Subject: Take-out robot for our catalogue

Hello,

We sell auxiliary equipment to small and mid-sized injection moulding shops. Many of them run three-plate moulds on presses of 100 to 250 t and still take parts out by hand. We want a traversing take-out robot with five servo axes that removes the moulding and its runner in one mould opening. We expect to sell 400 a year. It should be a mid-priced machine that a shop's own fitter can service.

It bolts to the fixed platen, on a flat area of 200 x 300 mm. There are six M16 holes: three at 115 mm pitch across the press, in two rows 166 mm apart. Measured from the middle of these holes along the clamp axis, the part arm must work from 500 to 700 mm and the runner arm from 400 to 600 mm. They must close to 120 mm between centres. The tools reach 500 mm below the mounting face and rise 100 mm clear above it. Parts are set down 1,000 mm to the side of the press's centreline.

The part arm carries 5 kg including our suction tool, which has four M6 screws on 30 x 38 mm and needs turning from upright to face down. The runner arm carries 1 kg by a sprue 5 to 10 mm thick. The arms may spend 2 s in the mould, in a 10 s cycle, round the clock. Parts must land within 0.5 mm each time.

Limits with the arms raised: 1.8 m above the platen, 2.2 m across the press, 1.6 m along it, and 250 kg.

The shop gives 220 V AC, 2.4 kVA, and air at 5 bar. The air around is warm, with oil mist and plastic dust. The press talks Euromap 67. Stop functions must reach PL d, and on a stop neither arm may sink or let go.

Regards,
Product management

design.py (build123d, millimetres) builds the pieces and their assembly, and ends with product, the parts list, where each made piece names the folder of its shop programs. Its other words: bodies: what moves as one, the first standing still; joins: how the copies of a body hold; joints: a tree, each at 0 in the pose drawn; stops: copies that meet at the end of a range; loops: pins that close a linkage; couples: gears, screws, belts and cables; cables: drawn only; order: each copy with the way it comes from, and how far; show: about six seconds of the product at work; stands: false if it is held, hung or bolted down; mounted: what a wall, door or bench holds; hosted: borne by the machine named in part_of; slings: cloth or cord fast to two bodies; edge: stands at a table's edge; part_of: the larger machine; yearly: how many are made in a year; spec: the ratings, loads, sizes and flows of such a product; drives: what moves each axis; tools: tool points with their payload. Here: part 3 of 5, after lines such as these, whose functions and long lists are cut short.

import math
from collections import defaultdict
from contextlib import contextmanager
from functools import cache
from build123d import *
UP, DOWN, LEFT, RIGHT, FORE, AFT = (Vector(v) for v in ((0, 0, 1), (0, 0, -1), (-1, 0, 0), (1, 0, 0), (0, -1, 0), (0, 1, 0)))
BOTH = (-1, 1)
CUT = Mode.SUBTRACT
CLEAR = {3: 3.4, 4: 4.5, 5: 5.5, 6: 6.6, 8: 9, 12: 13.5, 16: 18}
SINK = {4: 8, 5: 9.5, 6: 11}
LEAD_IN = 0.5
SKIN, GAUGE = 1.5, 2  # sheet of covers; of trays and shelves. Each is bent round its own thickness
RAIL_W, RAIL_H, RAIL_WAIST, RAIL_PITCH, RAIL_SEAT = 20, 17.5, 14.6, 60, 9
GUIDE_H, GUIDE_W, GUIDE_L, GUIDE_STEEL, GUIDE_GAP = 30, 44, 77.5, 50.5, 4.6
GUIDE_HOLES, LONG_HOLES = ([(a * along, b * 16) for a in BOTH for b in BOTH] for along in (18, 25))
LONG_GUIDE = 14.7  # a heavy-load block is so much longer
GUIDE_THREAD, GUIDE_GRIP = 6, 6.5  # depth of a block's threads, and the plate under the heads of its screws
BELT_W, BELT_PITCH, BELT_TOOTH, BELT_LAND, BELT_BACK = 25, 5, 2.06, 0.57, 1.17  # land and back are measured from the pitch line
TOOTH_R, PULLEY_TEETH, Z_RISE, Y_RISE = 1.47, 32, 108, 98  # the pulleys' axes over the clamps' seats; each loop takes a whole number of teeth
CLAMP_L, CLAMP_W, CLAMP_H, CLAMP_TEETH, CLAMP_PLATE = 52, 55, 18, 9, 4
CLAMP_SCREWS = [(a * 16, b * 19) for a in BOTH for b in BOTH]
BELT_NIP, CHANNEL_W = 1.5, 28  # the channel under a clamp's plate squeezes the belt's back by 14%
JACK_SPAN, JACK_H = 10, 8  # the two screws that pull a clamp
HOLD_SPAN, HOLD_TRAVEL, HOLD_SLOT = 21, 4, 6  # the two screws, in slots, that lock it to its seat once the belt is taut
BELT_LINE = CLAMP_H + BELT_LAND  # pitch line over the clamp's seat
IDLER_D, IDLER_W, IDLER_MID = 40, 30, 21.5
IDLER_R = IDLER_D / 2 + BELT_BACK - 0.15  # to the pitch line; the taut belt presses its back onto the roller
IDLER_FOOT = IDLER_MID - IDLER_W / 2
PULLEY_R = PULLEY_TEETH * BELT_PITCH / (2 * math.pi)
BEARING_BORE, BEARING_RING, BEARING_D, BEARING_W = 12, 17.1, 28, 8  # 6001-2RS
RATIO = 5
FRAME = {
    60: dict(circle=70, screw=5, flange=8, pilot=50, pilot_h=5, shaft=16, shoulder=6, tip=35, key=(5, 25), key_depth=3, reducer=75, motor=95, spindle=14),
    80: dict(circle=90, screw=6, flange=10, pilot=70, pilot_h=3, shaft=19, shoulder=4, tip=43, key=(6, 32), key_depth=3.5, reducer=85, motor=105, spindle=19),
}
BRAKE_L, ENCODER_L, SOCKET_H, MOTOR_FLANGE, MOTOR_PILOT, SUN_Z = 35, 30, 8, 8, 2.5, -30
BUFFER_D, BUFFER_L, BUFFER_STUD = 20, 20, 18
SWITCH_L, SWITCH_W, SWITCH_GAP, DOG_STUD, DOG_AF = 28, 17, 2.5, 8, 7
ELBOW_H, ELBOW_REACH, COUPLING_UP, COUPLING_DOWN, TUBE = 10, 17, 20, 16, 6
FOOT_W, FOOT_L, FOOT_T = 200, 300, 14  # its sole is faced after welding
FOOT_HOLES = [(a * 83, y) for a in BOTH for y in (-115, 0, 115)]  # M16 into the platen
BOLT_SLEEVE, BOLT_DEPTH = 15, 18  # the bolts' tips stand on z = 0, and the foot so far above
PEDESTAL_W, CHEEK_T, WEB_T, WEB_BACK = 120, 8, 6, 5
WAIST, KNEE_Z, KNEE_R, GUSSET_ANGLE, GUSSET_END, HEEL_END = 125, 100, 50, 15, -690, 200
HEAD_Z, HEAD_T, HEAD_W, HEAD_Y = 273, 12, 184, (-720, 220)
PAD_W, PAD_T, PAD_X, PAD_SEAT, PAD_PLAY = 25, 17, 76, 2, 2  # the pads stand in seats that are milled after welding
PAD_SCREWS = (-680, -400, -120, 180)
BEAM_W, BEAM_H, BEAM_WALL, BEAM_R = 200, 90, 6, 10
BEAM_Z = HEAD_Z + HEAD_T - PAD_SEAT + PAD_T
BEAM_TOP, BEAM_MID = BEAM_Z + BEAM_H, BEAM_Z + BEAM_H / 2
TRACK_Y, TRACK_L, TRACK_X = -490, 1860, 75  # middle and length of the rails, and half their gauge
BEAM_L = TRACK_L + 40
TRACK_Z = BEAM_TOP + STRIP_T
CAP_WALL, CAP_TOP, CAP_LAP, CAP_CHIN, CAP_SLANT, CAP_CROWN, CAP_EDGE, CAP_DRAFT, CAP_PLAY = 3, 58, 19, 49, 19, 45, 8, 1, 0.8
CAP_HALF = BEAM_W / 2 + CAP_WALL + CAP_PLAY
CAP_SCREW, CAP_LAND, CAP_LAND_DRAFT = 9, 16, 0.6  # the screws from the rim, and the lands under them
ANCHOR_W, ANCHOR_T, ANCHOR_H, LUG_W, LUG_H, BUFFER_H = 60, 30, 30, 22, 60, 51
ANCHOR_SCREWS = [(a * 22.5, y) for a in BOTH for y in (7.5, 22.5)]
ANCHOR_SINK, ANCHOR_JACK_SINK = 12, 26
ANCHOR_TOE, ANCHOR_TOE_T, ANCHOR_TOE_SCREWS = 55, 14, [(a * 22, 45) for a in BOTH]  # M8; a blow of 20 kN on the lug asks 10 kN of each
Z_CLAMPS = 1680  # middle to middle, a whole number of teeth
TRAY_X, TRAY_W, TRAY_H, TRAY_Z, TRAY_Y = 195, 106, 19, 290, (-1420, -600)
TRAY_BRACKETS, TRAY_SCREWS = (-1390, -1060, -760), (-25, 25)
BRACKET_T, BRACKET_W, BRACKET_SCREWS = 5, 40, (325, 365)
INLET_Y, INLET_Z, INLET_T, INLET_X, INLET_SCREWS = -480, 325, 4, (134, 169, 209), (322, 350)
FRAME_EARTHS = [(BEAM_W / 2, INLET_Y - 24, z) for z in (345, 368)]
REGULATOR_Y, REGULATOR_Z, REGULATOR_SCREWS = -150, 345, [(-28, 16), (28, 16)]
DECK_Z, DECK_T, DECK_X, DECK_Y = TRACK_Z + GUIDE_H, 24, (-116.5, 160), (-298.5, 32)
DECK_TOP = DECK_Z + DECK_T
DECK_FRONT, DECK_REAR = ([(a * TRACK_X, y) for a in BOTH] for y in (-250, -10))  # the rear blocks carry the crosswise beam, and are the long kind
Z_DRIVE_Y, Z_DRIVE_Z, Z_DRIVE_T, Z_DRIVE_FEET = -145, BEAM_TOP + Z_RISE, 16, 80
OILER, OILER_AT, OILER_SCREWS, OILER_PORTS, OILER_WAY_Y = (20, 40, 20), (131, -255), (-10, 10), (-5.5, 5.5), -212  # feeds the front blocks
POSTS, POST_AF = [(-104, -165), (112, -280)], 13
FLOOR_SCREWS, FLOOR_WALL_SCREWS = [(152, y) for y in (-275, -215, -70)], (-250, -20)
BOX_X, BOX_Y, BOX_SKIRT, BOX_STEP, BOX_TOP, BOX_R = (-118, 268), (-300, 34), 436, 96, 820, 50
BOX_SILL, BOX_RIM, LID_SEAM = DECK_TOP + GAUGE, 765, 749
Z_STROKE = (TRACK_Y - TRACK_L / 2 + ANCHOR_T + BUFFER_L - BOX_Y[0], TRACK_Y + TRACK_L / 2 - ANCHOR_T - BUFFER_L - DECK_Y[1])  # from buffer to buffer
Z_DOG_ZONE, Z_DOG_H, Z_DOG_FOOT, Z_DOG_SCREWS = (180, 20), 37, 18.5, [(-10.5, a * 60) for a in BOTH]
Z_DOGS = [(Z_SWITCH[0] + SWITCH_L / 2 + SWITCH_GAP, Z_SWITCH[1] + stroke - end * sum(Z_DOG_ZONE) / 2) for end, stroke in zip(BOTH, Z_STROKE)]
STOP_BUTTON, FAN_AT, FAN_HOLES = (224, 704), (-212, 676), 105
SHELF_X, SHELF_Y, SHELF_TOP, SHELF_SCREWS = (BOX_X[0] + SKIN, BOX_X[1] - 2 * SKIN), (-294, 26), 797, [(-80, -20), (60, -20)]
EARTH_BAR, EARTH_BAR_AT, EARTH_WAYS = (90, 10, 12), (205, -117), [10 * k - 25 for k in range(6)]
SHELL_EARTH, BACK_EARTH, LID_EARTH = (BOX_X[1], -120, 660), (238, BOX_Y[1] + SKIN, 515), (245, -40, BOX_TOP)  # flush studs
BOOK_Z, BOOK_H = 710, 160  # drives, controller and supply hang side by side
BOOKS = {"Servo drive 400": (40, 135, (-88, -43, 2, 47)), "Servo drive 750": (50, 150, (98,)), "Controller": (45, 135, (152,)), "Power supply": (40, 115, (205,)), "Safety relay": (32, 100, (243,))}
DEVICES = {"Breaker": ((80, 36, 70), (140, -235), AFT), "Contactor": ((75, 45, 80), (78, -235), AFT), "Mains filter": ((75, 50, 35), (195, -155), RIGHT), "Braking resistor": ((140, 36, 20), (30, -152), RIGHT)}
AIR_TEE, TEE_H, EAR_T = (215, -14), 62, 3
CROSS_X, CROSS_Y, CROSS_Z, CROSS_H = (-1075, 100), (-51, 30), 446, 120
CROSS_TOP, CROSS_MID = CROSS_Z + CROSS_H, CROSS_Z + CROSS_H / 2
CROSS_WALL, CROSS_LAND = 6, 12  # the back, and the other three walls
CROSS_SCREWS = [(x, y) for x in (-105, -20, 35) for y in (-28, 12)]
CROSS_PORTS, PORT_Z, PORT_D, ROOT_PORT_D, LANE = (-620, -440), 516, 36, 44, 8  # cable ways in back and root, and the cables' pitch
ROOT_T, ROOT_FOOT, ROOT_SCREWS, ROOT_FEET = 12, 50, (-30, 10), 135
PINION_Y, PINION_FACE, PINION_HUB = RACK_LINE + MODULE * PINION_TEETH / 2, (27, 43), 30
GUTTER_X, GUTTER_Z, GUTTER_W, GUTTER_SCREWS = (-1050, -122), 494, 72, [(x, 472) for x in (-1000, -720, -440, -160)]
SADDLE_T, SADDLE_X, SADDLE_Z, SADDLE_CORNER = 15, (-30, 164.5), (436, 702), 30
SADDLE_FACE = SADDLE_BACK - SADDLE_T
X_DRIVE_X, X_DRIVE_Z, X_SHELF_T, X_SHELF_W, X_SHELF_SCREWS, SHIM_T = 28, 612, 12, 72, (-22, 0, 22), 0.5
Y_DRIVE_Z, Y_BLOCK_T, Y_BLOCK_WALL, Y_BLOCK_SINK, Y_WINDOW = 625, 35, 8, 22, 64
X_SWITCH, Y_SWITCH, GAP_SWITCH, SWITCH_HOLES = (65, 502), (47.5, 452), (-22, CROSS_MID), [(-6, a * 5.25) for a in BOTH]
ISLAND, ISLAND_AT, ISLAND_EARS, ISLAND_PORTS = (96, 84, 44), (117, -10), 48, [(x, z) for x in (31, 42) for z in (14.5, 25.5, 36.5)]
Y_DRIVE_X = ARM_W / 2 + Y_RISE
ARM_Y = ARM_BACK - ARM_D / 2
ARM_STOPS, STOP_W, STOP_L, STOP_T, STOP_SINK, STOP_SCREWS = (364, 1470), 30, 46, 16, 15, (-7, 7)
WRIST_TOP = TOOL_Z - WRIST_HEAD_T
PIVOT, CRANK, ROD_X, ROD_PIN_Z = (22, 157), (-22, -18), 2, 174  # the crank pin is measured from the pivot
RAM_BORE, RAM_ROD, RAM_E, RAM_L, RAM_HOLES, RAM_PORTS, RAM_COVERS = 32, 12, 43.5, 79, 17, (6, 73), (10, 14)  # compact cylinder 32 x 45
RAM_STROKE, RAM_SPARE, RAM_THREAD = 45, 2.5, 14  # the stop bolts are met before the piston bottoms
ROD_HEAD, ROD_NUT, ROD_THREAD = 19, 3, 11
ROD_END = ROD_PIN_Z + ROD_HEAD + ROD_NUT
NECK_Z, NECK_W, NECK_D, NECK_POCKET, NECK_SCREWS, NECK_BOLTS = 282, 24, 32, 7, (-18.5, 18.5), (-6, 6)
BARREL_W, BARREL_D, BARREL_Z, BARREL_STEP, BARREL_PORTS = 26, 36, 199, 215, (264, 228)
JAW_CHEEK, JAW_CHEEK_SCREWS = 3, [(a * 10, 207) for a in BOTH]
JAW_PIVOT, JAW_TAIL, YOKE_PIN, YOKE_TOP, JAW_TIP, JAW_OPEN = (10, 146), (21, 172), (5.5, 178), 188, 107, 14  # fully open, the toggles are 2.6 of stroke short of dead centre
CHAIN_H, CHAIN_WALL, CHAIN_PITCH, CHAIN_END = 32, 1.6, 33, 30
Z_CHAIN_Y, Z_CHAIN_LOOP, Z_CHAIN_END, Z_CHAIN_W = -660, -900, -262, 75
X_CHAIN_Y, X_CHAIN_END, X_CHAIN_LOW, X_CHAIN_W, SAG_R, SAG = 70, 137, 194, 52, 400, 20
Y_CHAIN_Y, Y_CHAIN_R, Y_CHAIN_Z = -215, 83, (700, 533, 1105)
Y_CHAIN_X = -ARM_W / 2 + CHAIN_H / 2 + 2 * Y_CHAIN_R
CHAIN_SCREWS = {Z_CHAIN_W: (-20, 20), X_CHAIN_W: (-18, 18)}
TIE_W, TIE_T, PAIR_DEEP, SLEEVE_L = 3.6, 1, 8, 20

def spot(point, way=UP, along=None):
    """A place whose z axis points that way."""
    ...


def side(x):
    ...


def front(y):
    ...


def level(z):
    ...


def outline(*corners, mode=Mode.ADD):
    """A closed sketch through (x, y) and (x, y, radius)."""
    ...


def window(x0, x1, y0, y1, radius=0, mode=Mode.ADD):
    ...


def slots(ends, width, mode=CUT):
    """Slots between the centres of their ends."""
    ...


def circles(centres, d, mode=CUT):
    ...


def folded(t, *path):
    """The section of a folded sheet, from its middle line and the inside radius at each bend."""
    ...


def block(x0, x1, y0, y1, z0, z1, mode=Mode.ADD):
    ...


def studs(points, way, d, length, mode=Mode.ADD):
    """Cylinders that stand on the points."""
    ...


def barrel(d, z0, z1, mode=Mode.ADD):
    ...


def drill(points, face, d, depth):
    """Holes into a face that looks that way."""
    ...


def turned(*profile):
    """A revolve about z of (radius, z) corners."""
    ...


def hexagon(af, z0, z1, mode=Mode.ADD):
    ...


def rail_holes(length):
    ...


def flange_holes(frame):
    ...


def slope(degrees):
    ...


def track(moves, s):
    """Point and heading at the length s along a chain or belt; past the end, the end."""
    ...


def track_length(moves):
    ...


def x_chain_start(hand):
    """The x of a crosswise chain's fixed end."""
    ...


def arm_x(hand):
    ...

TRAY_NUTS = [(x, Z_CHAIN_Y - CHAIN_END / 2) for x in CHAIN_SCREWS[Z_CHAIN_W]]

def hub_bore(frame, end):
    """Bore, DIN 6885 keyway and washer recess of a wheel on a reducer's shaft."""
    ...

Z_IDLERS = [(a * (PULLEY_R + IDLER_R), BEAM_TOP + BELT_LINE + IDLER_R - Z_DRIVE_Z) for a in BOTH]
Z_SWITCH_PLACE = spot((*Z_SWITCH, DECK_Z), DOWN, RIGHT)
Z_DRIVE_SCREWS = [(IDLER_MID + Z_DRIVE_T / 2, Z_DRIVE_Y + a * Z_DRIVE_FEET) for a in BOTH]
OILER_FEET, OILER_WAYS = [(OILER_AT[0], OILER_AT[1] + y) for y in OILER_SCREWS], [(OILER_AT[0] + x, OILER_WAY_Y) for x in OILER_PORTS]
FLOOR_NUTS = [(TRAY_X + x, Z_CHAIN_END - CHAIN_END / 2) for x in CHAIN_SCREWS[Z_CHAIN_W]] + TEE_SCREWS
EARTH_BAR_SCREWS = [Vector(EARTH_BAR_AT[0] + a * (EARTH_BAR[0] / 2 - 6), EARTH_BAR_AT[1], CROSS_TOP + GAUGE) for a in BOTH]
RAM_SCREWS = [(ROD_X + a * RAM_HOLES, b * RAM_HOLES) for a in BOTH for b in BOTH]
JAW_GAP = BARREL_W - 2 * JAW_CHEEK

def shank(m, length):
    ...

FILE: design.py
# ---------------------------------------------------------------- bought: guides and drives


def rail_section(play):
    w, n, h = RAIL_W / 2 + play, RAIL_WAIST / 2 + play, RAIL_H
    half = [(w, -play), (w, 0.45 * h), (n, 0.58 * h), (n, 0.68 * h), (w, 0.8 * h), (w, 0.95 * h + play), (w - 0.05 * h, h + play)]
    return *half, *[(-y, z) for y, z in half[::-1]]


@cache
def make_rail(length):
    with BuildPart() as rail:
        with BuildSketch(side(0)):
            outline(*rail_section(0))
        extrude(amount=length / 2, both=True)
        drill([(x, 0, RAIL_H) for x in rail_holes(length)], UP, 6, RAIL_H)
        drill([(x, 0, RAIL_H) for x in rail_holes(length)], UP, SINK[5], RAIL_H - RAIL_SEAT)
    return rail.part


NIPPLE_L, NIPPLE_Z, SIDE_NIPPLE_L = 9, 24, 12
NIPPLE = (GUIDE_L / 2 + NIPPLE_L, 0, NIPPLE_Z)


@cache
def make_guide_block(long=False, side_nipple=False):
    """Its origin lies on the rail's seat; the grease nipple points to +x, or from the end cap's side port to +y."""
    steel, end = ((length + LONG_GUIDE * long) / 2 for length in (GUIDE_STEEL, GUIDE_L))
    root, way, length = (Vector((steel + end) / 2, GUIDE_W / 2 - 0.6, NIPPLE_Z), AFT, SIDE_NIPPLE_L) if side_nipple else (Vector(end, 0, NIPPLE_Z), RIGHT, NIPPLE_L)
    with BuildPart() as guide:
        block(-steel, steel, -GUIDE_W / 2, GUIDE_W / 2, GUIDE_GAP, GUIDE_H)
        block(-end, end, 0.6 - GUIDE_W / 2, GUIDE_W / 2 - 0.6, GUIDE_GAP, GUIDE_H - 1.2)
        studs([root], way, 8, 3)
        studs([root], way, 4.5, length)
        studs([root + way * length], -way, 6.5, 3)
        with BuildSketch(side(0)):
            outline(*rail_section(0.15))
        extrude(amount=GUIDE_L, both=True, mode=CUT)
        drill([(x, y, GUIDE_H) for x, y in (LONG_HOLES if long else GUIDE_HOLES)], UP, 5, GUIDE_THREAD + 1.5)
    return guide.part


OILER_PORT_Z = 14


@cache
def make_oil_distributor():
    """Its nipple looks out through the control box's notch; two metered outlets lead back."""
    wide, deep, high = OILER
    nipple = Vector(OILER_PORTS[1], -deep / 2, OILER_PORT_Z)
    with BuildPart() as oiler:
        block(-wide / 2, wide / 2, -deep / 2, deep / 2, 0, high)
        studs([nipple], FORE, 8, 12)
        studs([nipple], FORE, 4.5, 20)
        studs([nipple + FORE * 20], AFT, 6.5, 3)
        drill([(x, deep / 2, OILER_PORT_Z) for x in OILER_PORTS], AFT, 4.2, 6)
        drill([(0, y, high) for y in OILER_SCREWS], UP, CLEAR[5], high)
    return oiler.part


def square(size, z0, z1):
    with BuildSketch(level(z0)) as section:
        RectangleRounded(size, size, size / 10)
    extrude(section.sketch, amount=z1 - z0)


@cache
def make_reducer_case(frame):
    f = FRAME[frame]
    with BuildPart() as case:
        square(frame, -f["flange"], 0)
        barrel(frame - 2, -f["reducer"], 0)
        square(frame, -f["reducer"], 26 - f["reducer"])
        barrel(f["pilot"] - 0.02, 0, f["pilot_h"])
        barrel(f["shaft"] + 8.1, SUN_Z - 1, f["pilot_h"], CUT)
        barrel(f["spindle"] + 10.1, -f["reducer"], SUN_Z - 0.1, CUT)
        barrel(f["spindle"] + 27, -f["reducer"], 17.2 - f["reducer"], CUT)
        drill([(0, 0, -f["reducer"])], DOWN, f["pilot"], MOTOR_PILOT + 0.4)
        studs([clamp_screw(frame)], LEFT, 9.5, frame / 2, CUT)
        drill([(x, y, 0) for x, y in flange_holes(frame)], UP, f["screw"], f["flange"])
        drill([(x, y, -f["reducer"]) for x, y in flange_holes(frame)], DOWN, f["screw"], 15)
    return case.part


def key_form(frame):
    """The parallel key, DIN 6885 A, where it lies in the output shaft."""
    f = FRAME[frame]
    (wide, length), top = f["key"], f["tip"] - 2
    with BuildSketch(side(f["shaft"] / 2 - f["key_depth"])) as section:
        slots([((0, top - length + wide / 2), (0, top - wide / 2))], wide, Mode.ADD)
    return section.sketch


@cache
def make_reducer_output(frame):
    f = FRAME[frame]
    r = f["shaft"] / 2
    with BuildPart() as shaft:
        turned((0, SUN_Z), (r + 4, SUN_Z), (r + 4, f["shoulder"]), (r, f["shoulder"]), (r, f["tip"] - LEAD_IN), (r - LEAD_IN, f["tip"]), (0, f["tip"]))
        extrude(key_form(frame), amount=f["key"][0], mode=CUT)
        drill([(0, 0, f["tip"])], UP, f["screw"], 17)
    return shaft.part


@cache
def make_key(frame):
    with BuildPart() as key:
        extrude(key_form(frame), amount=FRAME[frame]["key"][0])
    return key.part


def clamp_screw(frame):
    """The seat of the screw that shuts the input hub; it comes in from -x."""
    return Vector(-4, FRAME[frame]["spindle"] / 2 + 4.5, 10 - FRAME[frame]["reducer"])


@cache
def make_reducer_input(frame):
    """The sun gear's slit clamping hub."""
    f, seat_at = FRAME[frame], clamp_screw(frame)
    end = -f["reducer"]
    with BuildPart() as hub:
        barrel(f["spindle"] + 10, end + 3, SUN_Z - 0.2)
        barrel(f["spindle"] + 24, end + 3, end + 17)
        barrel(f["spindle"], end, end + 31, CUT)
        block(-0.6, 0.6, 0, frame / 2, end, end + 31, CUT)
        studs([seat_at], LEFT, 9, frame / 2, CUT)
        drill([seat_at], LEFT, CLEAR[5], 4)
        drill([seat_at], LEFT, 5, frame / 2)
    return hub.part


def motor_body(frame, z0, z1):
    """A square body whose corners are cleared for the flange screws."""
    a, b = frame / 2, 0.19 * frame
    with BuildSketch(level(z0)) as section:
        outline((a, -b), (a, b), (b, a), (-b, a), (-a, b), (-a, -b), (-b, -a), (b, -a))
    extrude(section.sketch, amount=z1 - z0)


def motor_tail(frame, braked=False):
    return -FRAME[frame]["reducer"] - FRAME[frame]["motor"] - BRAKE_L * braked


def motor_sockets(frame, braked):
    """Where the power and encoder leads plug in."""
    return (frame / 2 + SOCKET_H, 0, motor_tail(frame) + 14), (frame / 2 + SOCKET_H, 0, motor_tail(frame, braked) - ENCODER_L / 2)


def plug_socket(x, _, z):
    block(x - SOCKET_H - 6, x, -9, 9, z - 9, z + 9)


@cache
def make_motor_case(frame):
    f, tail = FRAME[frame], motor_tail(frame)
    face = -f["reducer"]
    with BuildPart() as case:
        square(frame, face - MOTOR_FLANGE, face)
        barrel(f["pilot"] - 0.02, face, face + MOTOR_PILOT)
        motor_body(frame, tail, face)
        plug_socket(*motor_sockets(frame, False)[0])
        barrel(frame / 2 + 1, tail + 12, face - 14, CUT)
        barrel(f["spindle"] + 0.1, tail, face + MOTOR_PILOT, CUT)
        drill([(x, y, face) for x, y in flange_holes(frame)], UP, CLEAR[f["screw"]], MOTOR_FLANGE)
    return case.part


@cache
def make_motor_rotor(frame, braked=False):
    f = FRAME[frame]
    with BuildPart() as rotor:
        barrel(f["spindle"], motor_tail(frame, braked) - 10, 30 - f["reducer"])
        barrel(frame / 2, motor_tail(frame) + 12.2, -f["reducer"] - 14.2)
    return rotor.part


@cache
def make_motor_brake():
    with BuildPart() as brake:
        motor_body(60, motor_tail(60, True), motor_tail(60))
        barrel(FRAME[60]["spindle"] + 0.1, motor_tail(60, True), motor_tail(60), CUT)
    return brake.part


@cache
def make_encoder(frame, braked=False):
    tail = motor_tail(frame, braked)
    with BuildPart() as encoder:
        turned((0, tail - ENCODER_L), (frame / 2 - 3, tail - ENCODER_L, 4), (frame / 2 - 3, tail), (0, tail))
        plug_socket(*motor_sockets(frame, braked)[1])
        barrel(FRAME[frame]["spindle"] + 0.1, tail - 11, tail, CUT)
    return encoder.part


PULLEY_MIDS = {80: Z_DRIVE_T + IDLER_MID, 60: Y_BLOCK_WALL + IDLER_MID}  # the belt's middle over the reducer's flange


@cache
def make_pulley(frame):
    r, low, high = PULLEY_R - BELT_LAND - 0.01, PULLEY_MIDS[frame] - IDLER_W / 2, PULLEY_MIDS[frame] + IDLER_W / 2
    with BuildPart() as pulley:
        with BuildSketch(level(low)):
            Circle(r)
            with PolarLocations(r - 0.6, PULLEY_TEETH):
                Circle(TOOTH_R + 0.2, mode=CUT)
        extrude(amount=IDLER_W)
        barrel(2 * r + 6.5, low, low + 2)
        barrel(2 * r + 6.5, high - 2, high)
        barrel(38, FRAME[frame]["shoulder"], low)
        hub_bore(frame, high)
    return pulley.part


BELT_T = BELT_LAND + BELT_BACK
LOOP_FOOT = PULLEY_R + IDLER_R


def half_loop(rise):
    """The pitch line from the straight, under an idler, to the pulley's crown."""
    return (IDLER_R, 90), rise - BELT_LINE - IDLER_R, (PULLEY_R, -90)


@cache
def make_belt(span):
    count = span // BELT_PITCH + CLAMP_TEETH
    end, root = count * BELT_PITCH / 2, math.sqrt(BELT_TOOTH * (2 * TOOTH_R - BELT_TOOTH))
    middles = [(k - (count - 1) / 2) * BELT_PITCH for k in range(count)]
    with BuildPart() as belt:
        with BuildSketch(front(0)):
            edges = [Edge.make_three_point_arc((x - root, 0), (x, -BELT_TOOTH), (x + root, 0)) for x in middles]
            edges += [Edge.make_line((x + root, 0), (x + BELT_PITCH - root, 0)) for x in middles[:-1]]
            edges += Wire.make_polygon([(middles[-1] + root, 0), (end, 0), (end, BELT_T), (-end, BELT_T), (-end, 0), (middles[0] - root, 0)], close=False).edges()
            add(Face(Wire(edges)))
        extrude(amount=BELT_W / 2, both=True)
    return belt.part

@cache
def make_belt_loop(rise):
    """The length of the same belt that travels with the drive: under an idler, over the pulley with 16 teeth in its grooves, and under the other idler."""
    inside, crown = PULLEY_R - BELT_LAND, track_length(half_loop(rise))
    x = inside + BELT_T / 2
    stations = [track(half_loop(rise), crown - k * BELT_PITCH) for k in range(int(crown // BELT_PITCH))]
    teeth = [Vector(-LOOP_FOOT, BELT_LAND) + point + heading.rotate(Axis.Z, -90) * (BELT_LAND + BELT_TOOTH - TOOTH_R) for point, heading in stations]
    with BuildPart() as loop:
        with BuildSketch(front(0)):
            half = [(LOOP_FOOT, BELT_T / 2), (x, BELT_T / 2, IDLER_R - BELT_BACK), (x, rise - CLAMP_H + x, inside)]
            folded(BELT_T, *half, *[(-c[0], *c[1:]) for c in half[::-1]])
            window(-LOOP_FOOT - 1, LOOP_FOOT + 1, -1, BELT_T + 0.03, mode=CUT)
            circles([(a * p.X, p.Y) for k, p in enumerate(teeth) for a in BOTH[k == 0:] if p.Y > BELT_T + TOOTH_R + 0.1], 2 * TOOTH_R, Mode.ADD)
        extrude(amount=BELT_W / 2, both=True)
    return loop.part


def on_track(moves, s, inward=0, across=0):
    """The place at the length s along a chain: x along it, y toward the inside of its bend."""
    point, heading = track(moves, s)
    return spot(point, UP, heading) * Pos(0, inward, across)


def chain_feet(moves, last):
    """The middle of each end's foot, and the side of the chain that it lies on."""
    return (CHAIN_END / 2, -1), (track_length(moves) - CHAIN_END / 2, last)


@cache
def make_chain(moves, width, bar, last):
    """Inner and outer side plates in turn, two cross bars a link, and a foot at each end."""
    reach, h, plate = track_length(moves) - CHAIN_H, CHAIN_H / 2, CHAIN_WALL / 2
    count = round(reach / CHAIN_PITCH)
    pivots = [track(moves, h + k * reach / count)[0] for k in range(count + 1)]
    links = list(zip(pivots, pivots[1:]))
    with BuildPart() as chain:
        for layer in (0, 1):
            for a in BOTH:
                with BuildSketch(level(a * (width / 2 - layer * plate))):
                    slots(links[layer::2], CHAIN_H - 0.4 - 0.4 * layer, Mode.ADD)
                extrude(amount=-a * plate)
        with Locations(*[spot((a + b) / 2, UP, b - a) * Pos(0, hand * (h - 0.1 - plate)) for a, b in links[1:-1] for hand in BOTH]):
            Box(bar, CHAIN_WALL, width - plate / 2)
        for s, hand in chain_feet(moves, last):
            with Locations(on_track(moves, s, hand * (h - plate))):
                Box(CHAIN_END, CHAIN_WALL, width - plate / 2)
            with Locations(*[on_track(moves, s, hand * h, z) * Rot(90, 0, 0) for z in CHAIN_SCREWS[width]]):
                Cylinder(CLEAR[4] / 2, 4 * CHAIN_WALL, mode=CUT)
    return chain.part


# ---------------------------------------------------------------- bought: electrics


@cache
def make_switch():
    """Inductive; it senses at its +x end, or as the gap switch on top of that end."""
    with BuildPart() as switch:
        block(-SWITCH_L / 2, SWITCH_L / 2, -SWITCH_W / 2, SWITCH_W / 2, 0, SWITCH_W)
        chamfer(switch.edges().filter_by(Axis.X), 0.6)
        drill([(*p, 0) for p in SWITCH_HOLES], DOWN, 3.2, SWITCH_W)
    return switch.part


BOOK_CASE = BOOK_H - 20


@cache
def make_book(name):
    """A drive, controller or supply that hangs by its back plate on y = 0."""
    wide, deep, _ = BOOKS[name]
    with BuildPart() as unit:
        block(-wide / 2, wide / 2, -deep, 0, -BOOK_CASE / 2, BOOK_CASE / 2)
        block(-wide / 2, wide / 2, -EAR_T, 0, -BOOK_H / 2, BOOK_H / 2)
        for z in (-50, -10):  # plug-in terminals
            block(-wide / 2 + 4, -wide / 2 + 16, -deep - 8, -deep, z - 15, z + 15)
            block(wide / 2 - 16, wide / 2 - 4, -deep - 5, -deep, z - 12, z + 12)
        block(-wide / 2 + 5, wide / 2 - 5, -deep, 0.6 - deep, 45, 60, CUT)  # display
        with Locations(*[(0, -20 - 10 * k, BOOK_CASE / 2) for k in range(int(deep / 10) - 3)]):
            Box(wide - 12, 4, 4, mode=CUT)  # vents
        drill([(0, 0, a * (BOOK_H / 2 - 5)) for a in BOTH], AFT, CLEAR[4], EAR_T)
    return unit.part


def ears(length, wide, span):
    block(-length / 2, length / 2, -wide / 2, wide / 2, 0, EAR_T)
    drill([(a * span, 0, 0) for a in BOTH], DOWN, CLEAR[4], EAR_T)


@cache
def make_device(name):
    """Switchgear on two ears, with a terminal step at each end."""
    length, wide, high = DEVICES[name][0]
    with BuildPart() as device:
        block(-length / 2, length / 2, -wide / 2, wide / 2, 0, 0.7 * high)
        block(14 - length / 2, length / 2 - 14, -wide / 2, wide / 2, 0, high)
        drill([(a * (length / 2 - 7), b * wide / 4, 0.7 * high) for a in BOTH for b in BOTH], UP, 6, 4)
        ears(length + 24, wide - 10, length / 2 + 6)
    return device.part


@cache
def make_earth_bar():
    length, wide, high = EARTH_BAR
    with BuildPart() as bar:
        block(-length / 2, length / 2, -wide / 2, wide / 2, 0, high)
        studs([(x, -wide / 2, high / 2) for x in EARTH_WAYS], FORE, 6, 2.5)
        drill([(x, 0, high) for x in EARTH_WAYS], UP, 4.2, 9)
        drill([(p.X - EARTH_BAR_AT[0], 0, 0) for p in EARTH_BAR_SCREWS], DOWN, CLEAR[4], high)
    return bar.part


RING_T, RING_WIRE = 0.8, (18, 0, 2)


@cache
def make_ring_terminal():
    """The wire leaves toward +x."""
    with BuildPart() as terminal:
        barrel(8.5, 0, RING_T)
        block(0, 8, -1.7, 1.7, 0, RING_T)
        studs([RING_WIRE], LEFT, 3.9, 11)
        drill([RING_WIRE], RIGHT, 2.4, 9)
        barrel(4.3, 0, RING_T, CUT)
    return terminal.part


@cache
def make_grommet(d, wall, columns):
    """Split, with three rows of holes that grip the cables; the wall lies under z = 0."""
    r, lip = d / 2 + 0.1, 2
    with BuildPart() as grommet:
        turned((0, -wall - lip), (r + lip, -wall - lip), (r + lip, -wall), (r, -wall), (r, 0), (r + lip, 0), (r + lip, lip), (0, lip))
        drill([(x * LANE, y * LANE, lip) for x in columns for y in (-1, 0, 1)], UP, TUBE, wall + 2 * lip)
    return grommet.part


@cache
def make_edge_trim(size, radius, sheet, open_by=0):
    """A U strip that clips on a window's edge; the sheet stands on z = 0."""
    (w, h), t, lap, nip = size, 1, 3, 0.05
    with BuildPart() as trim:
        for low, high, reach in ((-t, nip, lap), (nip, sheet - nip, 0), (sheet - nip, sheet + t, lap)):
            with BuildSketch(level(low)):
                RectangleRounded(w + 2 * reach, h + 2 * reach, radius + reach)
                RectangleRounded(w - 2 * t, h - 2 * t, radius - t, mode=CUT)
            extrude(amount=high - low)
        if open_by:
            block(-w, open_by - w / 2, -h, h, -t, sheet + t, CUT)
    return trim.part


@cache
def make_stop_body():
    with BuildPart() as body:
        turned((0, -13), (11, -13), (11, 0), (14.75, 0), (14.75, 11, 1.2), (9.2, 11), (9.2, 5), (0, 5))
    return body.part


@cache
def make_stop_head():
    with BuildPart() as head:
        turned((0, 10.2), (9, 10.2), (9, 20), (15, 20, 1.5), (15, 39, 9), (0, 39))
        with BuildSketch(level(39)):
            for angle in (0, 120, 240):
                SlotArc(CenterArc((0, 0), 4.8, angle, 70), 1.2)
        extrude(amount=-0.7, mode=CUT)
    return head.part


@cache
def make_stop_contacts():
    with BuildPart() as contacts:
        square(29.5, -19, -13)
        for a in BOTH:
            block(a * 0.15, a * 9.85, -19, 19, -47, -19)
    return contacts.part


FAN_S, FAN_T, FILTER_T = 120, 25, 6
FAN_SCREWS = [(a * FAN_HOLES / 2, b * FAN_HOLES / 2) for a in BOTH for b in BOTH]


@cache
def make_fan_frame():
    with BuildPart() as frame:
        square(FAN_S, 0, FAN_T)
        barrel(FAN_S - 4.4, 0, FAN_T, CUT)
        barrel(42, 0, 3.4)
        for x, y in ((FAN_S / 2 - 1, 2), (2, FAN_S / 2 - 1)):
            block(-x, x, -y, y, 0, 3.4)
        drill([(*p, 0) for p in FAN_SCREWS], DOWN, 4.3, FAN_T)
    return frame.part


@cache
def make_fan_rotor():
    with BuildPart() as rotor:
        barrel(42, 3.4, FAN_T - 0.5)
        with Locations(*[Rot(0, 0, k * 360 / 7) * Pos(35, 0, 14) * Rot(38, 0, 0) for k in range(7)]):
            Box(40, 28, 1.2)
    return rotor.part


@cache
def make_fan_filter():
    with BuildPart() as guard:
        square(FAN_S + 4, 0, FILTER_T)
        with BuildSketch():
            with GridLocations(0, 8, 1, 11):
                Rectangle(90, 4.5)
        extrude(amount=FILTER_T, mode=CUT)
        drill([(*p, 0) for p in FAN_SCREWS], DOWN, CLEAR[4], FILTER_T)
    return guard.part


SOCKET_DEEP = 22


@cache
def make_panel_socket(m):
    r = m / 2
    with BuildPart() as socket:
        turned((0, -SOCKET_DEEP), (r - 3, -SOCKET_DEEP), (r - 3, -12), (r, -12), (r, 0), (r + 4, 0), (r + 4, 3), (r + 0.5, 3), (r + 0.5, 15), (r - 2, 15), (r - 2, 5), (0, 5))
    return socket.part


# ---------------------------------------------------------------- bought: pneumatics

REGULATOR_X, REGULATOR_W = 28, 40  # its axis stands so far off the beam


@cache
def make_regulator():
    """Filter, regulator, gauge and wall bracket; the air flows toward -y."""
    half = REGULATOR_W / 2
    with BuildPart() as unit:
        block(0, EAR_T, -36, 36, 0, 26)
        block(0, REGULATOR_X + half, -half, half, -half, half)
        studs([(REGULATOR_X, 0, 0)], UP, 30, 55)
        studs([(REGULATOR_X, 0, 0)], DOWN, 36, 90)
        studs([(REGULATOR_X, 0, 0)], DOWN, 10, 104)
        studs([(REGULATOR_X + half, 0, 0)], RIGHT, 38, 16)
        studs([(REGULATOR_X, -half - 16, 0)], AFT, 15, REGULATOR_W + 32)
        for a in BOTH:
            drill([(REGULATOR_X, a * (half + 16), 0)], AFT * a, 8.2, 14)
        drill([(0, y, z) for y, z in REGULATOR_SCREWS], LEFT, CLEAR[5], EAR_T)
    return unit.part


@cache
def make_air_tee():
    with BuildPart() as tee:
        block(-15, 15, -16, 16, 0, TEE_H)
        block(0, 15, -28, 28, 0, EAR_T)
        drill([(8, a * 22, 0) for a in BOTH], DOWN, CLEAR[4], EAR_T)
        drill([(0, 0, TEE_H)], UP, 8.2, 14)
        drill([(-15, a * 8, TEE_H - 10) for a in BOTH], LEFT, TUBE + 0.2, 14)
    return tee.part


@cache
def make_valve_island():
    """Its ports lead out toward -y, near both ends; those that a carriage doesn't use are plugged."""
    wide, deep, high = ISLAND
    with BuildPart() as island:
        block(-wide / 2, wide / 2, -deep / 2, deep / 2, 0, high)
        with Locations(*[(k * wide / 4, 0, high) for k in (-1, 0, 1)]):
            Box(1, deep, 8, mode=CUT)  # one valve beside the next
        block(-20, 20, -ISLAND_EARS - 6, ISLAND_EARS + 6, 0, EAR_T)
        drill([(0, a * ISLAND_EARS, 0) for a in BOTH], DOWN, CLEAR[4], EAR_T)
        drill([(a * x, -deep / 2, z) for a in BOTH for x, z in ISLAND_PORTS], FORE, TUBE + 0.2, 12)
    return island.part


@cache
def make_elbow():
    """The tube goes in from +x."""
    with BuildPart() as elbow:
        turned(*shank(5, 4), (4.5, 0), (4.5, ELBOW_H + 4.8, 2), (0, ELBOW_H + 4.8))
        hexagon(9.4, 0, 4)
        studs([(0, 0, ELBOW_H)], RIGHT, 8.6, ELBOW_REACH)
        studs([(ELBOW_REACH, 0, ELBOW_H)], LEFT, 10, 2)
        drill([(ELBOW_REACH, 0, ELBOW_H)], RIGHT, TUBE + 0.2, ELBOW_REACH)
        barrel(2.5, -4, ELBOW_H, CUT)
    return elbow.part


@cache
def make_throttle_elbow():
    """With a needle and its lock nut, which set the wrist's speed."""
    top = ELBOW_H + 4.8
    with BuildPart() as throttle:
        add(make_elbow())
        hexagon(6, top - 1, top + 2)
        barrel(3, top, top + 7)
        barrel(7, top + 6, top + 10)
    return throttle.part


@cache
def make_coupling():
    with BuildPart() as coupling:
        turned((3.1, -COUPLING_DOWN), (5, -COUPLING_DOWN), (5, 0), (6.5, 0), (6.5, 14), (5, 15), (5, COUPLING_UP - 2), (6, COUPLING_UP - 2), (6, COUPLING_UP), (3.1, COUPLING_UP))
        hexagon(14, 0, 6)
        barrel(4, 0, 6, CUT)
    return coupling.part


@cache
def make_cable_tie(deep):
    """Drawn tight round tubes that lie two abreast, with its tail cut off."""
    with BuildPart() as tie:
        with BuildSketch():
            RectangleRounded(deep + 2 * TIE_T, 2 * (TUBE + TIE_T), TUBE / 2 + TIE_T)
            RectangleRounded(deep, 2 * TUBE, TUBE / 2, mode=CUT)
        extrude(amount=TIE_W / 2, both=True)
        block(-deep / 2 - 4, -deep / 2 - TIE_T / 2, -2.5, 2.5, -2.8, 2.8)
    return tie.part


@cache
def make_wrist_cylinder():
    """It hangs from z = 0, with its ports toward -x."""
    top, bottom = -RAM_COVERS[0], RAM_COVERS[1] - RAM_L
    with BuildPart() as cylinder:
        square(RAM_E, -RAM_L, 0)
        barrel(RAM_BORE, bottom, top, CUT)
        barrel(RAM_ROD + 0.1, -RAM_L, top, CUT)
        for a in BOTH:
            block(RAM_E / 2 - 4.5, RAM_E / 2, a * 3, a * 7.2, -RAM_L, 0, CUT)  # sensor grooves
        drill([(x - ROD_X, y, 0) for x, y in RAM_SCREWS], UP, 6, RAM_THREAD)
        drill([(-RAM_E / 2, 0, -z) for z in RAM_PORTS], LEFT, 5, 5.5)
        drill([(-RAM_E / 2, 0, -z) for z in RAM_PORTS], LEFT, 2.5, RAM_E / 2)
        barrel(RAM_ROD, top, 1 - RAM_PORTS[0], CUT)
        barrel(RAM_ROD + 3, -RAM_PORTS[1], bottom, CUT)
    return cylinder.part


@cache
def make_wrist_rod():
    """Its origin is its end face, which is tapped M6."""
    low, r = WRIST_TOP - RAM_L + RAM_COVERS[1] + RAM_SPARE - ROD_END, RAM_BORE / 2 - 0.05
    high = low + RAM_L - sum(RAM_COVERS) - RAM_STROKE
    with BuildPart() as rod:
        turned((0, ROD_THREAD), (3, ROD_THREAD), (3, 0), (RAM_ROD / 2, 0), (RAM_ROD / 2, low), (r, low), (r, high), (0, high))
    return rod.part


JAW_BORE, JAW_PISTON, JAW_STROKE = 20, (236, 244), 10


@cache
def make_gripper_cylinder():
    w, d = BARREL_W / 2, BARREL_D / 2
    with BuildPart() as cylinder:
        with BuildSketch(level(BARREL_Z)):
            RectangleRounded(BARREL_W, BARREL_D, 2)
            for a in BOTH:
                window(a * 7, a * 8, -d, 0.6 - d, mode=CUT)
        extrude(amount=NECK_Z - BARREL_Z)
        for a in BOTH:
            block(a * JAW_GAP / 2, a * w, -d, d, BARREL_Z, BARREL_STEP, CUT)
            drill([(a * JAW_GAP / 2, y, z) for y, z in JAW_CHEEK_SCREWS], RIGHT * a, 4, 7)
        barrel(JAW_BORE, JAW_PISTON[0], JAW_PISTON[1] + JAW_STROKE, CUT)
        barrel(6.1, BARREL_Z, JAW_PISTON[0], CUT)
        barrel(9, BARREL_PORTS[1] - 2, JAW_PISTON[0], CUT)
        barrel(6, JAW_PISTON[1], BARREL_PORTS[0] + 2, CUT)
        drill([(0, -d, z) for z in BARREL_PORTS], FORE, 5, 6)
        drill([(0, -d, z) for z in BARREL_PORTS], FORE, 2.5, d)
        drill([(x, 0, NECK_Z) for x in NECK_BOLTS], UP, 4, 14)
    return cylinder.part


@cache
def make_gripper_rod():
    """Its origin is the shoulder of its M4 end."""
    low, high = (z - YOKE_TOP for z in JAW_PISTON)
    with BuildPart() as rod:
        turned(*shank(4, 8), (3, 0), (3, low), (JAW_BORE / 2 - 0.05, low), (JAW_BORE / 2 - 0.05, high), (0, high))
    return rod.part


# ---------------------------------------------------------------- where each copy stands, and the order of assembly

# Every screw and stud in a tapped hole goes in with medium threadlocker, but for the covers' and the earth screws.

places, bodies = defaultdict(list), defaultdict(list)
joins, joints, loops, couples, drives, stops, slings, order = [], [], [], [], [], [], [], []
benches = [order]
FRAME_BODY, TRAVERSE = "frame", "traverse carriage"
HANDS = {-1: "product", 1: "runner"}
STANDING = Pos(0, 0, BOLT_DEPTH)


def standing(point):
    return [round(v, 3) for v in Vector(point) + STANDING.position]


def fit(copies, way=UP, travel=120, before=None):
    """One step: each (body, piece, place) comes in from that way, after the move before; or the way is a word, for what is threaded or tied in place."""
    names = []
    for body, piece, place in copies:
        places[piece].append(STANDING * Location(place))
        names.append(f"{piece}-{len(places[piece])}")
        bodies[body].append(names[-1])
    if before:
        benches[-1].append({"put": names, "path": [list(way * travel), list(-before)]})
    else:
        benches[-1].append({"put": names, "in_place": way} if isinstance(way, str) else {"put": names, "from": list(way), "travel": travel})
    return names


def put(body, piece, *where, way=UP, travel=120):
    return fit([(body, piece, place) for place in where], way, travel)


def seated(body, piece, points, way, travel=60):
    """Round parts that stand on a face and come in along their axis."""
    return put(body, piece, *[spot(p, way) for p in points], way=way, travel=travel)


def screw(body, m, length, points, way, kind="Cap"):
    return seated(body, f"{kind} screw M{m}x{length}", points, way, length + 10)


def clinch(body, sheet, points, way):
    join("press", seated(body, "Clinch nut", points, way, 10), sheet)


def earth(body, sheet, place):
    """A flush stud of the panel's own, with ring terminal and lock nut; the place lies on the outer face and looks inward."""
    inward = z_of(place)
    join("press", put(body, "Earth stud", place, way=-inward, travel=15), sheet)
    put(body, "Ring terminal", place * Pos(0, 0, SKIN), way=inward, travel=12)
    put(body, "Lock nut M4", place * Pos(0, 0, SKIN + RING_T), way=inward, travel=12)


def join(how, copies, others):
    joins.extend([a, b, how] for a in copies for b in others)


def joint(name, kind, on, moves, at, axis, span=None, **more):
    joints.append({"name": name, "type": kind, "on": on, "moves": moves, "at": standing(at), "axis": list(axis), **({"range": list(span)} if span else {}), **more})
    return name


@contextmanager
def aside(name, way=UP, travel=300):
    """A group that is built on the bench and then brought in."""
    benches.append([])
    yield
    steps = benches.pop()
    benches[-1] += [{"group": name, "steps": steps}, {"put": ["@" + name], "from": list(way), "travel": travel}]


def at(place, *point):
    return (place * Pos(*point)).position


def z_of(place):
    return at(place, 0, 0, 1) - place.position


def mount_rails(body, piece, length, screw_length, *where):
    """Each rail is pressed against its seat's shoulder while it is screwed down."""
    put(body, piece, *where, way=z_of(where[0]))
    screw(body, 5, screw_length, [at(p, x, 0, RAIL_SEAT) for p in where for x in rail_holes(length)], z_of(where[0]))


def mount_blocks(body, *where, piece="Guide block", holes=GUIDE_HOLES):
    """The blocks sit on a setting gauge, two short rails at the true spacing, while their screws are tightened."""
    put(body, piece, *where, way=-z_of(where[0]))
    screw(body, 5, 12, [at(p, x, y, GUIDE_H + GUIDE_GRIP) for p in where for x, y in holes], z_of(where[0]))


def mount_switch(body, place, kind="Proximity"):
    put(body, f"{kind} switch", place, way=z_of(place), travel=40)
    screw(body, 3, 25, [at(place, x, y, SWITCH_W) for x, y in SWITCH_HOLES], z_of(place), "Button")


def mount_reducer(body, axis, frame, place, wall, length):
    """The reducer, from behind its wall; the screws, from the shaft's side."""
    out = z_of(place)
    _, sun, output = fit([(body, f"Reducer {frame} case", place), (f"{axis} rotor", f"Reducer {frame} input", place), (f"{axis} output", f"Reducer {frame} output", place)], -out)
    screw(body, FRAME[frame]["screw"], length, [at(place, x, y, wall) for x, y in flange_holes(frame)], out)
    joint(f"{axis} output", "hinge", body, f"{axis} output", place.position, out)
    joint(f"{axis} rotor", "hinge", body, f"{axis} rotor", place.position, out)
    couples.append({"follows": f"{axis} rotor", "drive": f"{axis} output", "ratio": RATIO, "between": [sun, output], "unit": True})


def mount_wheel(axis, frame, piece, place):
    """Key, wheel, washer and end screw; the output shaft is turned so that its key lies toward the place's x."""
    f, body, out = FRAME[frame], f"{axis} output", z_of(place)
    places[f"Reducer {frame} output"][-1] = STANDING * place
    put(body, f"Key {frame}", place, way=at(place, 1, 0, 0) - place.position, travel=7)
    wheel = put(body, piece, place, way=out, travel=60)
    seated(body, f"Shaft washer M{f['screw']}", [at(place, 0, 0, f["tip"] + 1)], out, 30)
    screw(body, f["screw"], 16, [at(place, 0, 0, f["tip"] + 1 + SHAFT_WASHERS[f["screw"]][2])], out, "Button")
    return wheel[0]


def mount_motor(body, axis, kind, frame, place, force, speed, overload=3):
    f, out, braked = FRAME[frame], z_of(place), kind == "Vertical"
    parts = [(body, f"{kind} motor", place), (f"{axis} rotor", f"{kind} rotor", place), (body, f"{kind} encoder", place)] + [(body, "Vertical brake", place)] * braked
    case, rotor, *_ = fit(parts, -out)
    screw(body, f["screw"], 20, [at(place, x, y, -f["reducer"] - MOTOR_FLANGE) for x, y in flange_holes(frame)], -out)
    seated(f"{axis} rotor", "Cap screw M5x12", [at(place, *clamp_screw(frame))], at(place, -1, 0, 0) - place.position)
    join("clamp", bodies[f"{axis} rotor"][:1], [rotor])
    drives.append({"joint": axis, "by": [case, rotor], "rated": force, "peak": overload * force, "speed": speed, "brake": braked})


def mount_idler(body, name, place):
    out, rings = z_of(place), []
    with aside(name, out, 60):
        idler = put(name, "Idler", place * Pos(0, 0, IDLER_FOOT))
        for z, way in ((IDLER_FOOT, -out), (IDLER_FOOT + IDLER_W - BEARING_W, out)):
            if rings:
                put(body, "Idler spacer", place * Pos(0, 0, IDLER_FOOT + BEARING_W), way=out, travel=40)
            rings += fit([(name, "Bearing outer ring", place * Pos(0, 0, z)), (body, "Bearing inner ring", place * Pos(0, 0, z))], way, 20)[:1]
        put(body, "Idler axle", place, way=-out, travel=50)
    join("press", rings, idler)
    seated(body, "Washer M8", [at(place, 0, 0, IDLER_FOOT + IDLER_W)], out, 20)
    screw(body, 8, 55, [at(place, 0, 0, IDLER_FOOT + IDLER_W + WASHERS[8][2])], out)
    joint(name, "hinge", body, name, at(place, 0, 0, IDLER_MID), out)
    return name, idler[0]


def mount_belt(axis, kind, fixed, moving, clamps, jacks, hold, loop, pulley, turn, idlers):
    """Two clamps with their jack screws and lock nuts, the belt threaded round the pulley, the clamp plates, and the screws that lock the taut clamps."""
    out = z_of(clamps[0])
    put(fixed, "Belt clamp", *clamps, way=out, travel=40)
    for place, (gap, grip, jack) in zip(clamps, jacks):
        pull = at(place, 1, 0, 0) - place.position
        if gap:
            put(fixed, "Thin nut M5", *[spot(at(place, CLAMP_L / 2 + gap, a * JACK_SPAN, JACK_H), -pull, out) for a in BOTH], way=out, travel=20)
        seated(fixed, jack, [at(place, CLAMP_L / 2 + gap + grip, a * JACK_SPAN, JACK_H) for a in BOTH], pull)
    middle = Location((clamps[0].position + clamps[1].position) / 2, clamps[0].orientation)
    belt, _ = fit([(fixed, f"{kind} belt", middle * Pos(0, 0, CLAMP_H)), (moving, f"{kind} belt loop", loop)], "threaded")
    put(fixed, "Clamp plate", *[p * Pos(0, 0, CLAMP_H + BELT_NIP) for p in clamps], way=out, travel=30)
    screw(fixed, 4, 16, [at(p, x, y, CLAMP_H + BELT_NIP + CLAMP_PLATE) for p in clamps for x, y in CLAMP_SCREWS], out)
    screw(fixed, 5, hold, [at(p, 0, a * HOLD_SPAN, CLAMP_H + BELT_NIP + CLAMP_PLATE) for p in clamps for a in BOTH], out)
    couples.extend({"follows": name, "drive": axis, "between": [idler, belt], "friction": True} for name, idler in idlers)
    # The pulley's teeth pull the belt through its loop, 160 a turn; the idlers only run along on its back
    couples.append({"follows": f"{axis} output", "drive": axis, "ratio": turn * math.degrees(1 / PULLEY_R), "between": [pulley, belt]})


def mount_chain(piece, place, moves, width, last, fixed, moving):
    slings.append([*put(moving if last > 0 else fixed, piece, place, way="threaded"), fixed, moving])
    for (s, hand), body in zip(chain_feet(moves, last), (fixed, moving)):
        foot = place * on_track(moves, s, hand * (CHAIN_H / 2 - CHAIN_WALL))
        screw(body, 4, 6, [at(foot, 0, 0, z) for z in CHAIN_SCREWS[width]], at(foot, 0, -hand, 0) - foot.position, "Button")


def chain_place(start, heading, inward):
    return spot(start, heading.cross(inward), heading)


WASHERS = {8: (8.4, 16, 3), 16: (17, 30, 3)}  # hardened, to span the bore of an idler's bearing; ISO 7089
SHAFT_WASHERS = {5: (5.3, 20, 3), 6: (6.4, 25, 4)}
PIVOT_WASHER = (5.3, 15, 1)
TRACK_ENDS = [Pos(0, TRACK_Y + end * TRACK_L / 2, BEAM_TOP) * Rot(0, 0, 90 + 90 * end) for end in BOTH]
Z_DRIVE = spot((IDLER_MID + Z_DRIVE_T, Z_DRIVE_Y, Z_DRIVE_Z), LEFT, AFT)
Z_CHAIN_PLACE = chain_place((TRAY_X, Z_CHAIN_Y, TRAY_Z + GAUGE + CHAIN_H / 2), FORE, UP)
FAN_PLACE = spot((BOX_X[1] - SKIN, *FAN_AT), LEFT, UP)
FAN_TURNED = FAN_PLACE * Pos(0, 0, FAN_T) * Rot(180, 0, 0)  # a fan blows toward its struts, so they lie on the inside
STOP_PLACE = spot((STOP_BUTTON[0], BOX_Y[0], STOP_BUTTON[1]), FORE, RIGHT)
FRAME_RINGS = [spot(p, RIGHT, FORE) for p in FRAME_EARTHS]
EARTH_STUDS = {"shell": spot(SHELL_EARTH, LEFT, DOWN), "back": spot(BACK_EARTH, FORE, UP), "lid": spot(LID_EARTH, DOWN, FORE)}
SHELF_Z, BOOK_Y = CROSS_TOP + GAUGE, SHELF_Y[1] - GAUGE

# The strokes run from buffer to buffer
Y_STROKE = (SADDLE_Z[1] + BUFFER_L - ARM_STOPS[1], SADDLE_Z[0] - BUFFER_L - ARM_STOPS[0])


def carriage(hand):
    return f"{HANDS[hand]} carriage"


def arm(hand):
    return f"{HANDS[hand]} arm"


def here(hand, x, y, z):
    """A point of that hand's carriage, x outboard of its arm."""
    return Vector(arm_x(hand) + hand * x, y, z)


def arm_place(hand, z=0):
    return spot(here(hand, 0, ARM_Y, z), UP, RIGHT * hand)


def x_drive(hand):
    return spot(here(hand, X_DRIVE_X, PINION_Y, X_DRIVE_Z), DOWN, AFT)


def y_drive(hand):
    return spot(here(hand, Y_DRIVE_X, SADDLE_FACE - Y_BLOCK_T + Y_BLOCK_WALL, Y_DRIVE_Z), FORE, LEFT * hand)


def x_chain_place(hand):
    return chain_place((x_chain_start(hand), X_CHAIN_Y, GUTTER_Z + CHAIN_H / 2), RIGHT * hand, UP)


def y_chain_place(hand):
    return chain_place(here(hand, Y_CHAIN_X, Y_CHAIN_Y, Y_CHAIN_Z[0]), DOWN, LEFT * hand)


def build_frame():
    body, wall = FRAME_BODY, BEAM_W / 2
    foot = put(body, "Foot plate", Pos())
    cheeks = put(body, "Pedestal cheek", *[Pos(a * (PEDESTAL_W - CHEEK_T) / 2, 0, 0) for a in BOTH])
    webs = put(body, "Front web", Pos(), travel=300) + put(body, "Rear web", Pos(0, WAIST - WEB_BACK, FOOT_T), travel=300)
    head = put(body, "Head plate", Pos(0, 0, HEAD_Z))
    join("weld", cheeks, foot + webs + head)
    join("weld", webs, foot)
    join("weld", webs[1:], head)
    bolts = [Vector(*FOOT_HOLES[k], FOOT_T) for k in (0, -1)]
    seated(body, "Washer M16", bolts, UP)
    seated(body, "Bolt sleeve", [p + UP * WASHERS[16][2] for p in bolts], UP)
    screw(body, 16, 50, [p + UP * (WASHERS[16][2] + BOLT_SLEEVE) for p in bolts], UP)
    with aside("traverse beam"):
        beam = put(body, "Traverse beam", Pos())
        join("weld", put(body, "Beam pad", *[Pos(a * PAD_X, 0, BEAM_Z - PAD_T) for a in BOTH], way=DOWN), beam)
        join("weld", put(body, "Rail strip", *[Pos(a * TRACK_X, TRACK_Y, BEAM_TOP) for a in BOTH]), beam)
    screw(body, 12, 25, [(a * PAD_X, y, HEAD_Z) for a in BOTH for y in PAD_SCREWS], DOWN)
    mount_rails(body, "Traverse rail", TRACK_L, 16, *[spot((a * TRACK_X, TRACK_Y, TRACK_Z), UP, AFT) for a in BOTH])
    put(body, "Traverse dog", *[Pos(*p, BEAM_TOP) for p in Z_DOGS])
    screw(body, 4, 8, [(x + a, y + b, BEAM_TOP + GAUGE) for x, y in Z_DOGS for a, b in Z_DOG_SCREWS], UP, "Button")
    put(body, "Tray bracket", *[Pos(0, y, 0) for y in TRAY_BRACKETS], way=RIGHT)
    screw(body, 6, 12, [(wall + BRACKET_T, y, z) for y in TRAY_BRACKETS for z in BRACKET_SCREWS], RIGHT)
    with aside("chain tray", UP, 120):
        clinch(body, put(body, "Chain tray", Pos(TRAY_X, 0, TRAY_Z)), [(TRAY_X + x, y, TRAY_Z) for x, y in TRAY_NUTS], DOWN)
    screw(body, 5, 8, [(TRAY_X + x, y, TRAY_Z + GAUGE) for x in TRAY_SCREWS for y in TRAY_BRACKETS], UP, "Button")
    put(body, "Ring terminal", *FRAME_RINGS, way=RIGHT, travel=20)
    screw(body, 4, 6, [at(p, 0, 0, RING_T) for p in FRAME_RINGS], RIGHT, "Button")
    put(body, "Inlet plate", Pos(), way=RIGHT)
    screw(body, 5, 10, [(wall + INLET_T, INLET_Y + 22, z) for z in INLET_SCREWS], RIGHT, "Button")
    for x, name, nut in zip(INLET_X, ("Mains", "Pendant", "Press"), ("Socket nut", "Socket nut", "Large socket nut")):
        seated(body, f"{name} connector", [(x, INLET_Y, INLET_Z)], AFT)
        put(body, nut, spot((x, INLET_Y - INLET_T, INLET_Z), FORE, UP), way=FORE, travel=60)
    put(body, "Filter regulator", Pos(wall, REGULATOR_Y, REGULATOR_Z), way=RIGHT)
    screw(body, 5, 12, [(wall + EAR_T, REGULATOR_Y + y, REGULATOR_Z + z) for y, z in REGULATOR_SCREWS], RIGHT)

def build_traverse():
    body, axis = TRAVERSE, "traverse"
    with aside("traverse carriage", FORE, 1600):
        deck = put(body, "Deck", Pos())
        mount_blocks(body, *[spot((*p, TRACK_Z), UP, FORE) for p in DECK_FRONT])
        mount_blocks(body, *[spot((*p, TRACK_Z), UP, AFT) for p in DECK_REAR], piece="Long guide block", holes=LONG_HOLES)
        put(body, "Oil distributor", Pos(*OILER_AT, DECK_TOP))
        screw(body, 5, 30, [(*p, DECK_TOP + OILER[2]) for p in OILER_FEET], UP)
        mount_switch(body, Z_SWITCH_PLACE)
        with aside("traverse drive"):
            put(body, "Traverse drive plate", Pos(IDLER_MID, Z_DRIVE_Y, Z_DRIVE_Z))
            mount_reducer(body, axis, 80, Z_DRIVE, Z_DRIVE_T, 25)
            pulley = mount_wheel(axis, 80, "Traverse pulley", Z_DRIVE)
            mount_motor(body, axis, "Traverse", 80, Z_DRIVE, 440, 1600, 2)  # the drive limits its torque, as the belt's teeth bear 1,100 N
            idlers = [mount_idler(body, f"traverse idler {k + 1}", spot((IDLER_MID, Z_DRIVE_Y + y, Z_DRIVE_Z + z), LEFT)) for k, (y, z) in enumerate(Z_IDLERS)]
        put(body, "Shelf post", *[Pos(*p, DECK_TOP) for p in POSTS])
        screw(body, 8, 40, [(*p, DECK_Z) for p in Z_DRIVE_SCREWS], DOWN)
        screw(body, 6, 35, [(*p, DECK_Z) for p in POSTS], DOWN)
        beam = put(body, "Crosswise beam", Pos())
        join("press", put(body, "Port grommet", *[spot((x, CROSS_Y[1], PORT_Z), AFT, RIGHT) for x in CROSS_PORTS], way=AFT, travel=20), beam)
        screw(body, 8, 30, [(*p, DECK_Z) for p in CROSS_SCREWS], DOWN)
        bracket = put(body, "Root bracket", Pos(CROSS_X[1], 0, CROSS_Z))
        join("press", put(body, "Root grommet", spot((CROSS_X[1] + ROOT_T, sum(CROSS_Y) / 2, PORT_Z), RIGHT, AFT), way=RIGHT, travel=25), bracket)
        screw(body, 6, 25, [(CROSS_X[1] + ROOT_T, y, CROSS_TOP - CROSS_LAND / 2) for y in ROOT_SCREWS], RIGHT)
        screw(body, 8, 25, [(ROOT_FEET, y, CROSS_Z + ROOT_T) for y in ROOT_SCREWS], UP)
        with aside("box floor", RIGHT, 200):
            floor = put(body, "Box floor", Pos())
            clinch(body, floor, [(*p, DECK_TOP) for p in FLOOR_NUTS], DOWN)
            clinch(body, floor, [(BOX_X[1] - SKIN - GAUGE, y, BOX_SILL + 12) for y in FLOOR_WALL_SCREWS], LEFT)
        screw(body, 5, 12, [(*p, BOX_SILL) for p in FLOOR_SCREWS], UP)
    joint(axis, "slide", FRAME_BODY, body, (0, Z_DRIVE_Y, TRACK_Z + RAIL_H), AFT, Z_STROKE)
    put(FRAME_BODY, "Belt anchor", *TRACK_ENDS)
    screw(FRAME_BODY, 6, 25, [at(p, x, y, ANCHOR_H - ANCHOR_SINK) for p in TRACK_ENDS for x, y in ANCHOR_SCREWS], UP)
    screw(FRAME_BODY, 8, 20, [at(p, x, y, ANCHOR_TOE_T) for p in TRACK_ENDS for x, y in ANCHOR_TOE_SCREWS], UP)
    clamps = [spot((0, TRACK_Y + end * Z_CLAMPS / 2, BEAM_TOP), UP, AFT * end) for end in BOTH]
    jack = ((TRACK_L - Z_CLAMPS - CLAMP_L) / 2 - ANCHOR_TOE, ANCHOR_TOE - ANCHOR_JACK_SINK, "Cap screw M5x50")
    mount_belt(axis, "Traverse", FRAME_BODY, body, clamps, [jack] * 2, 30, spot((0, Z_DRIVE_Y, BEAM_TOP + CLAMP_H), UP, AFT), pulley, -1, idlers)
    for end, place in zip(BOTH, TRACK_ENDS):
        buffer = seated(FRAME_BODY, "Buffer", [at(place, 0, ANCHOR_T, BUFFER_H)], FORE * end, 25)
        put(FRAME_BODY, "End cap", Pos(0, TRACK_Y + end * (BEAM_L / 2 - CAP_LAP), BEAM_MID) * Rot(0, 0, 90 + 90 * end), way=AFT * end)
        stops.append({"joint": axis, "at": Z_STROKE[end > 0], "between": [deck[0] if end > 0 else "Box shell-1", *buffer]})
    for a in BOTH:
        screw(FRAME_BODY, 4, 10, [(a * (CAP_HALF - CAP_SCREW * slope(CAP_DRAFT) / 2), TRACK_Y + end * (BEAM_L / 2 - CAP_LAP + CAP_SCREW), BEAM_MID) for end in BOTH], RIGHT * a, "Button")
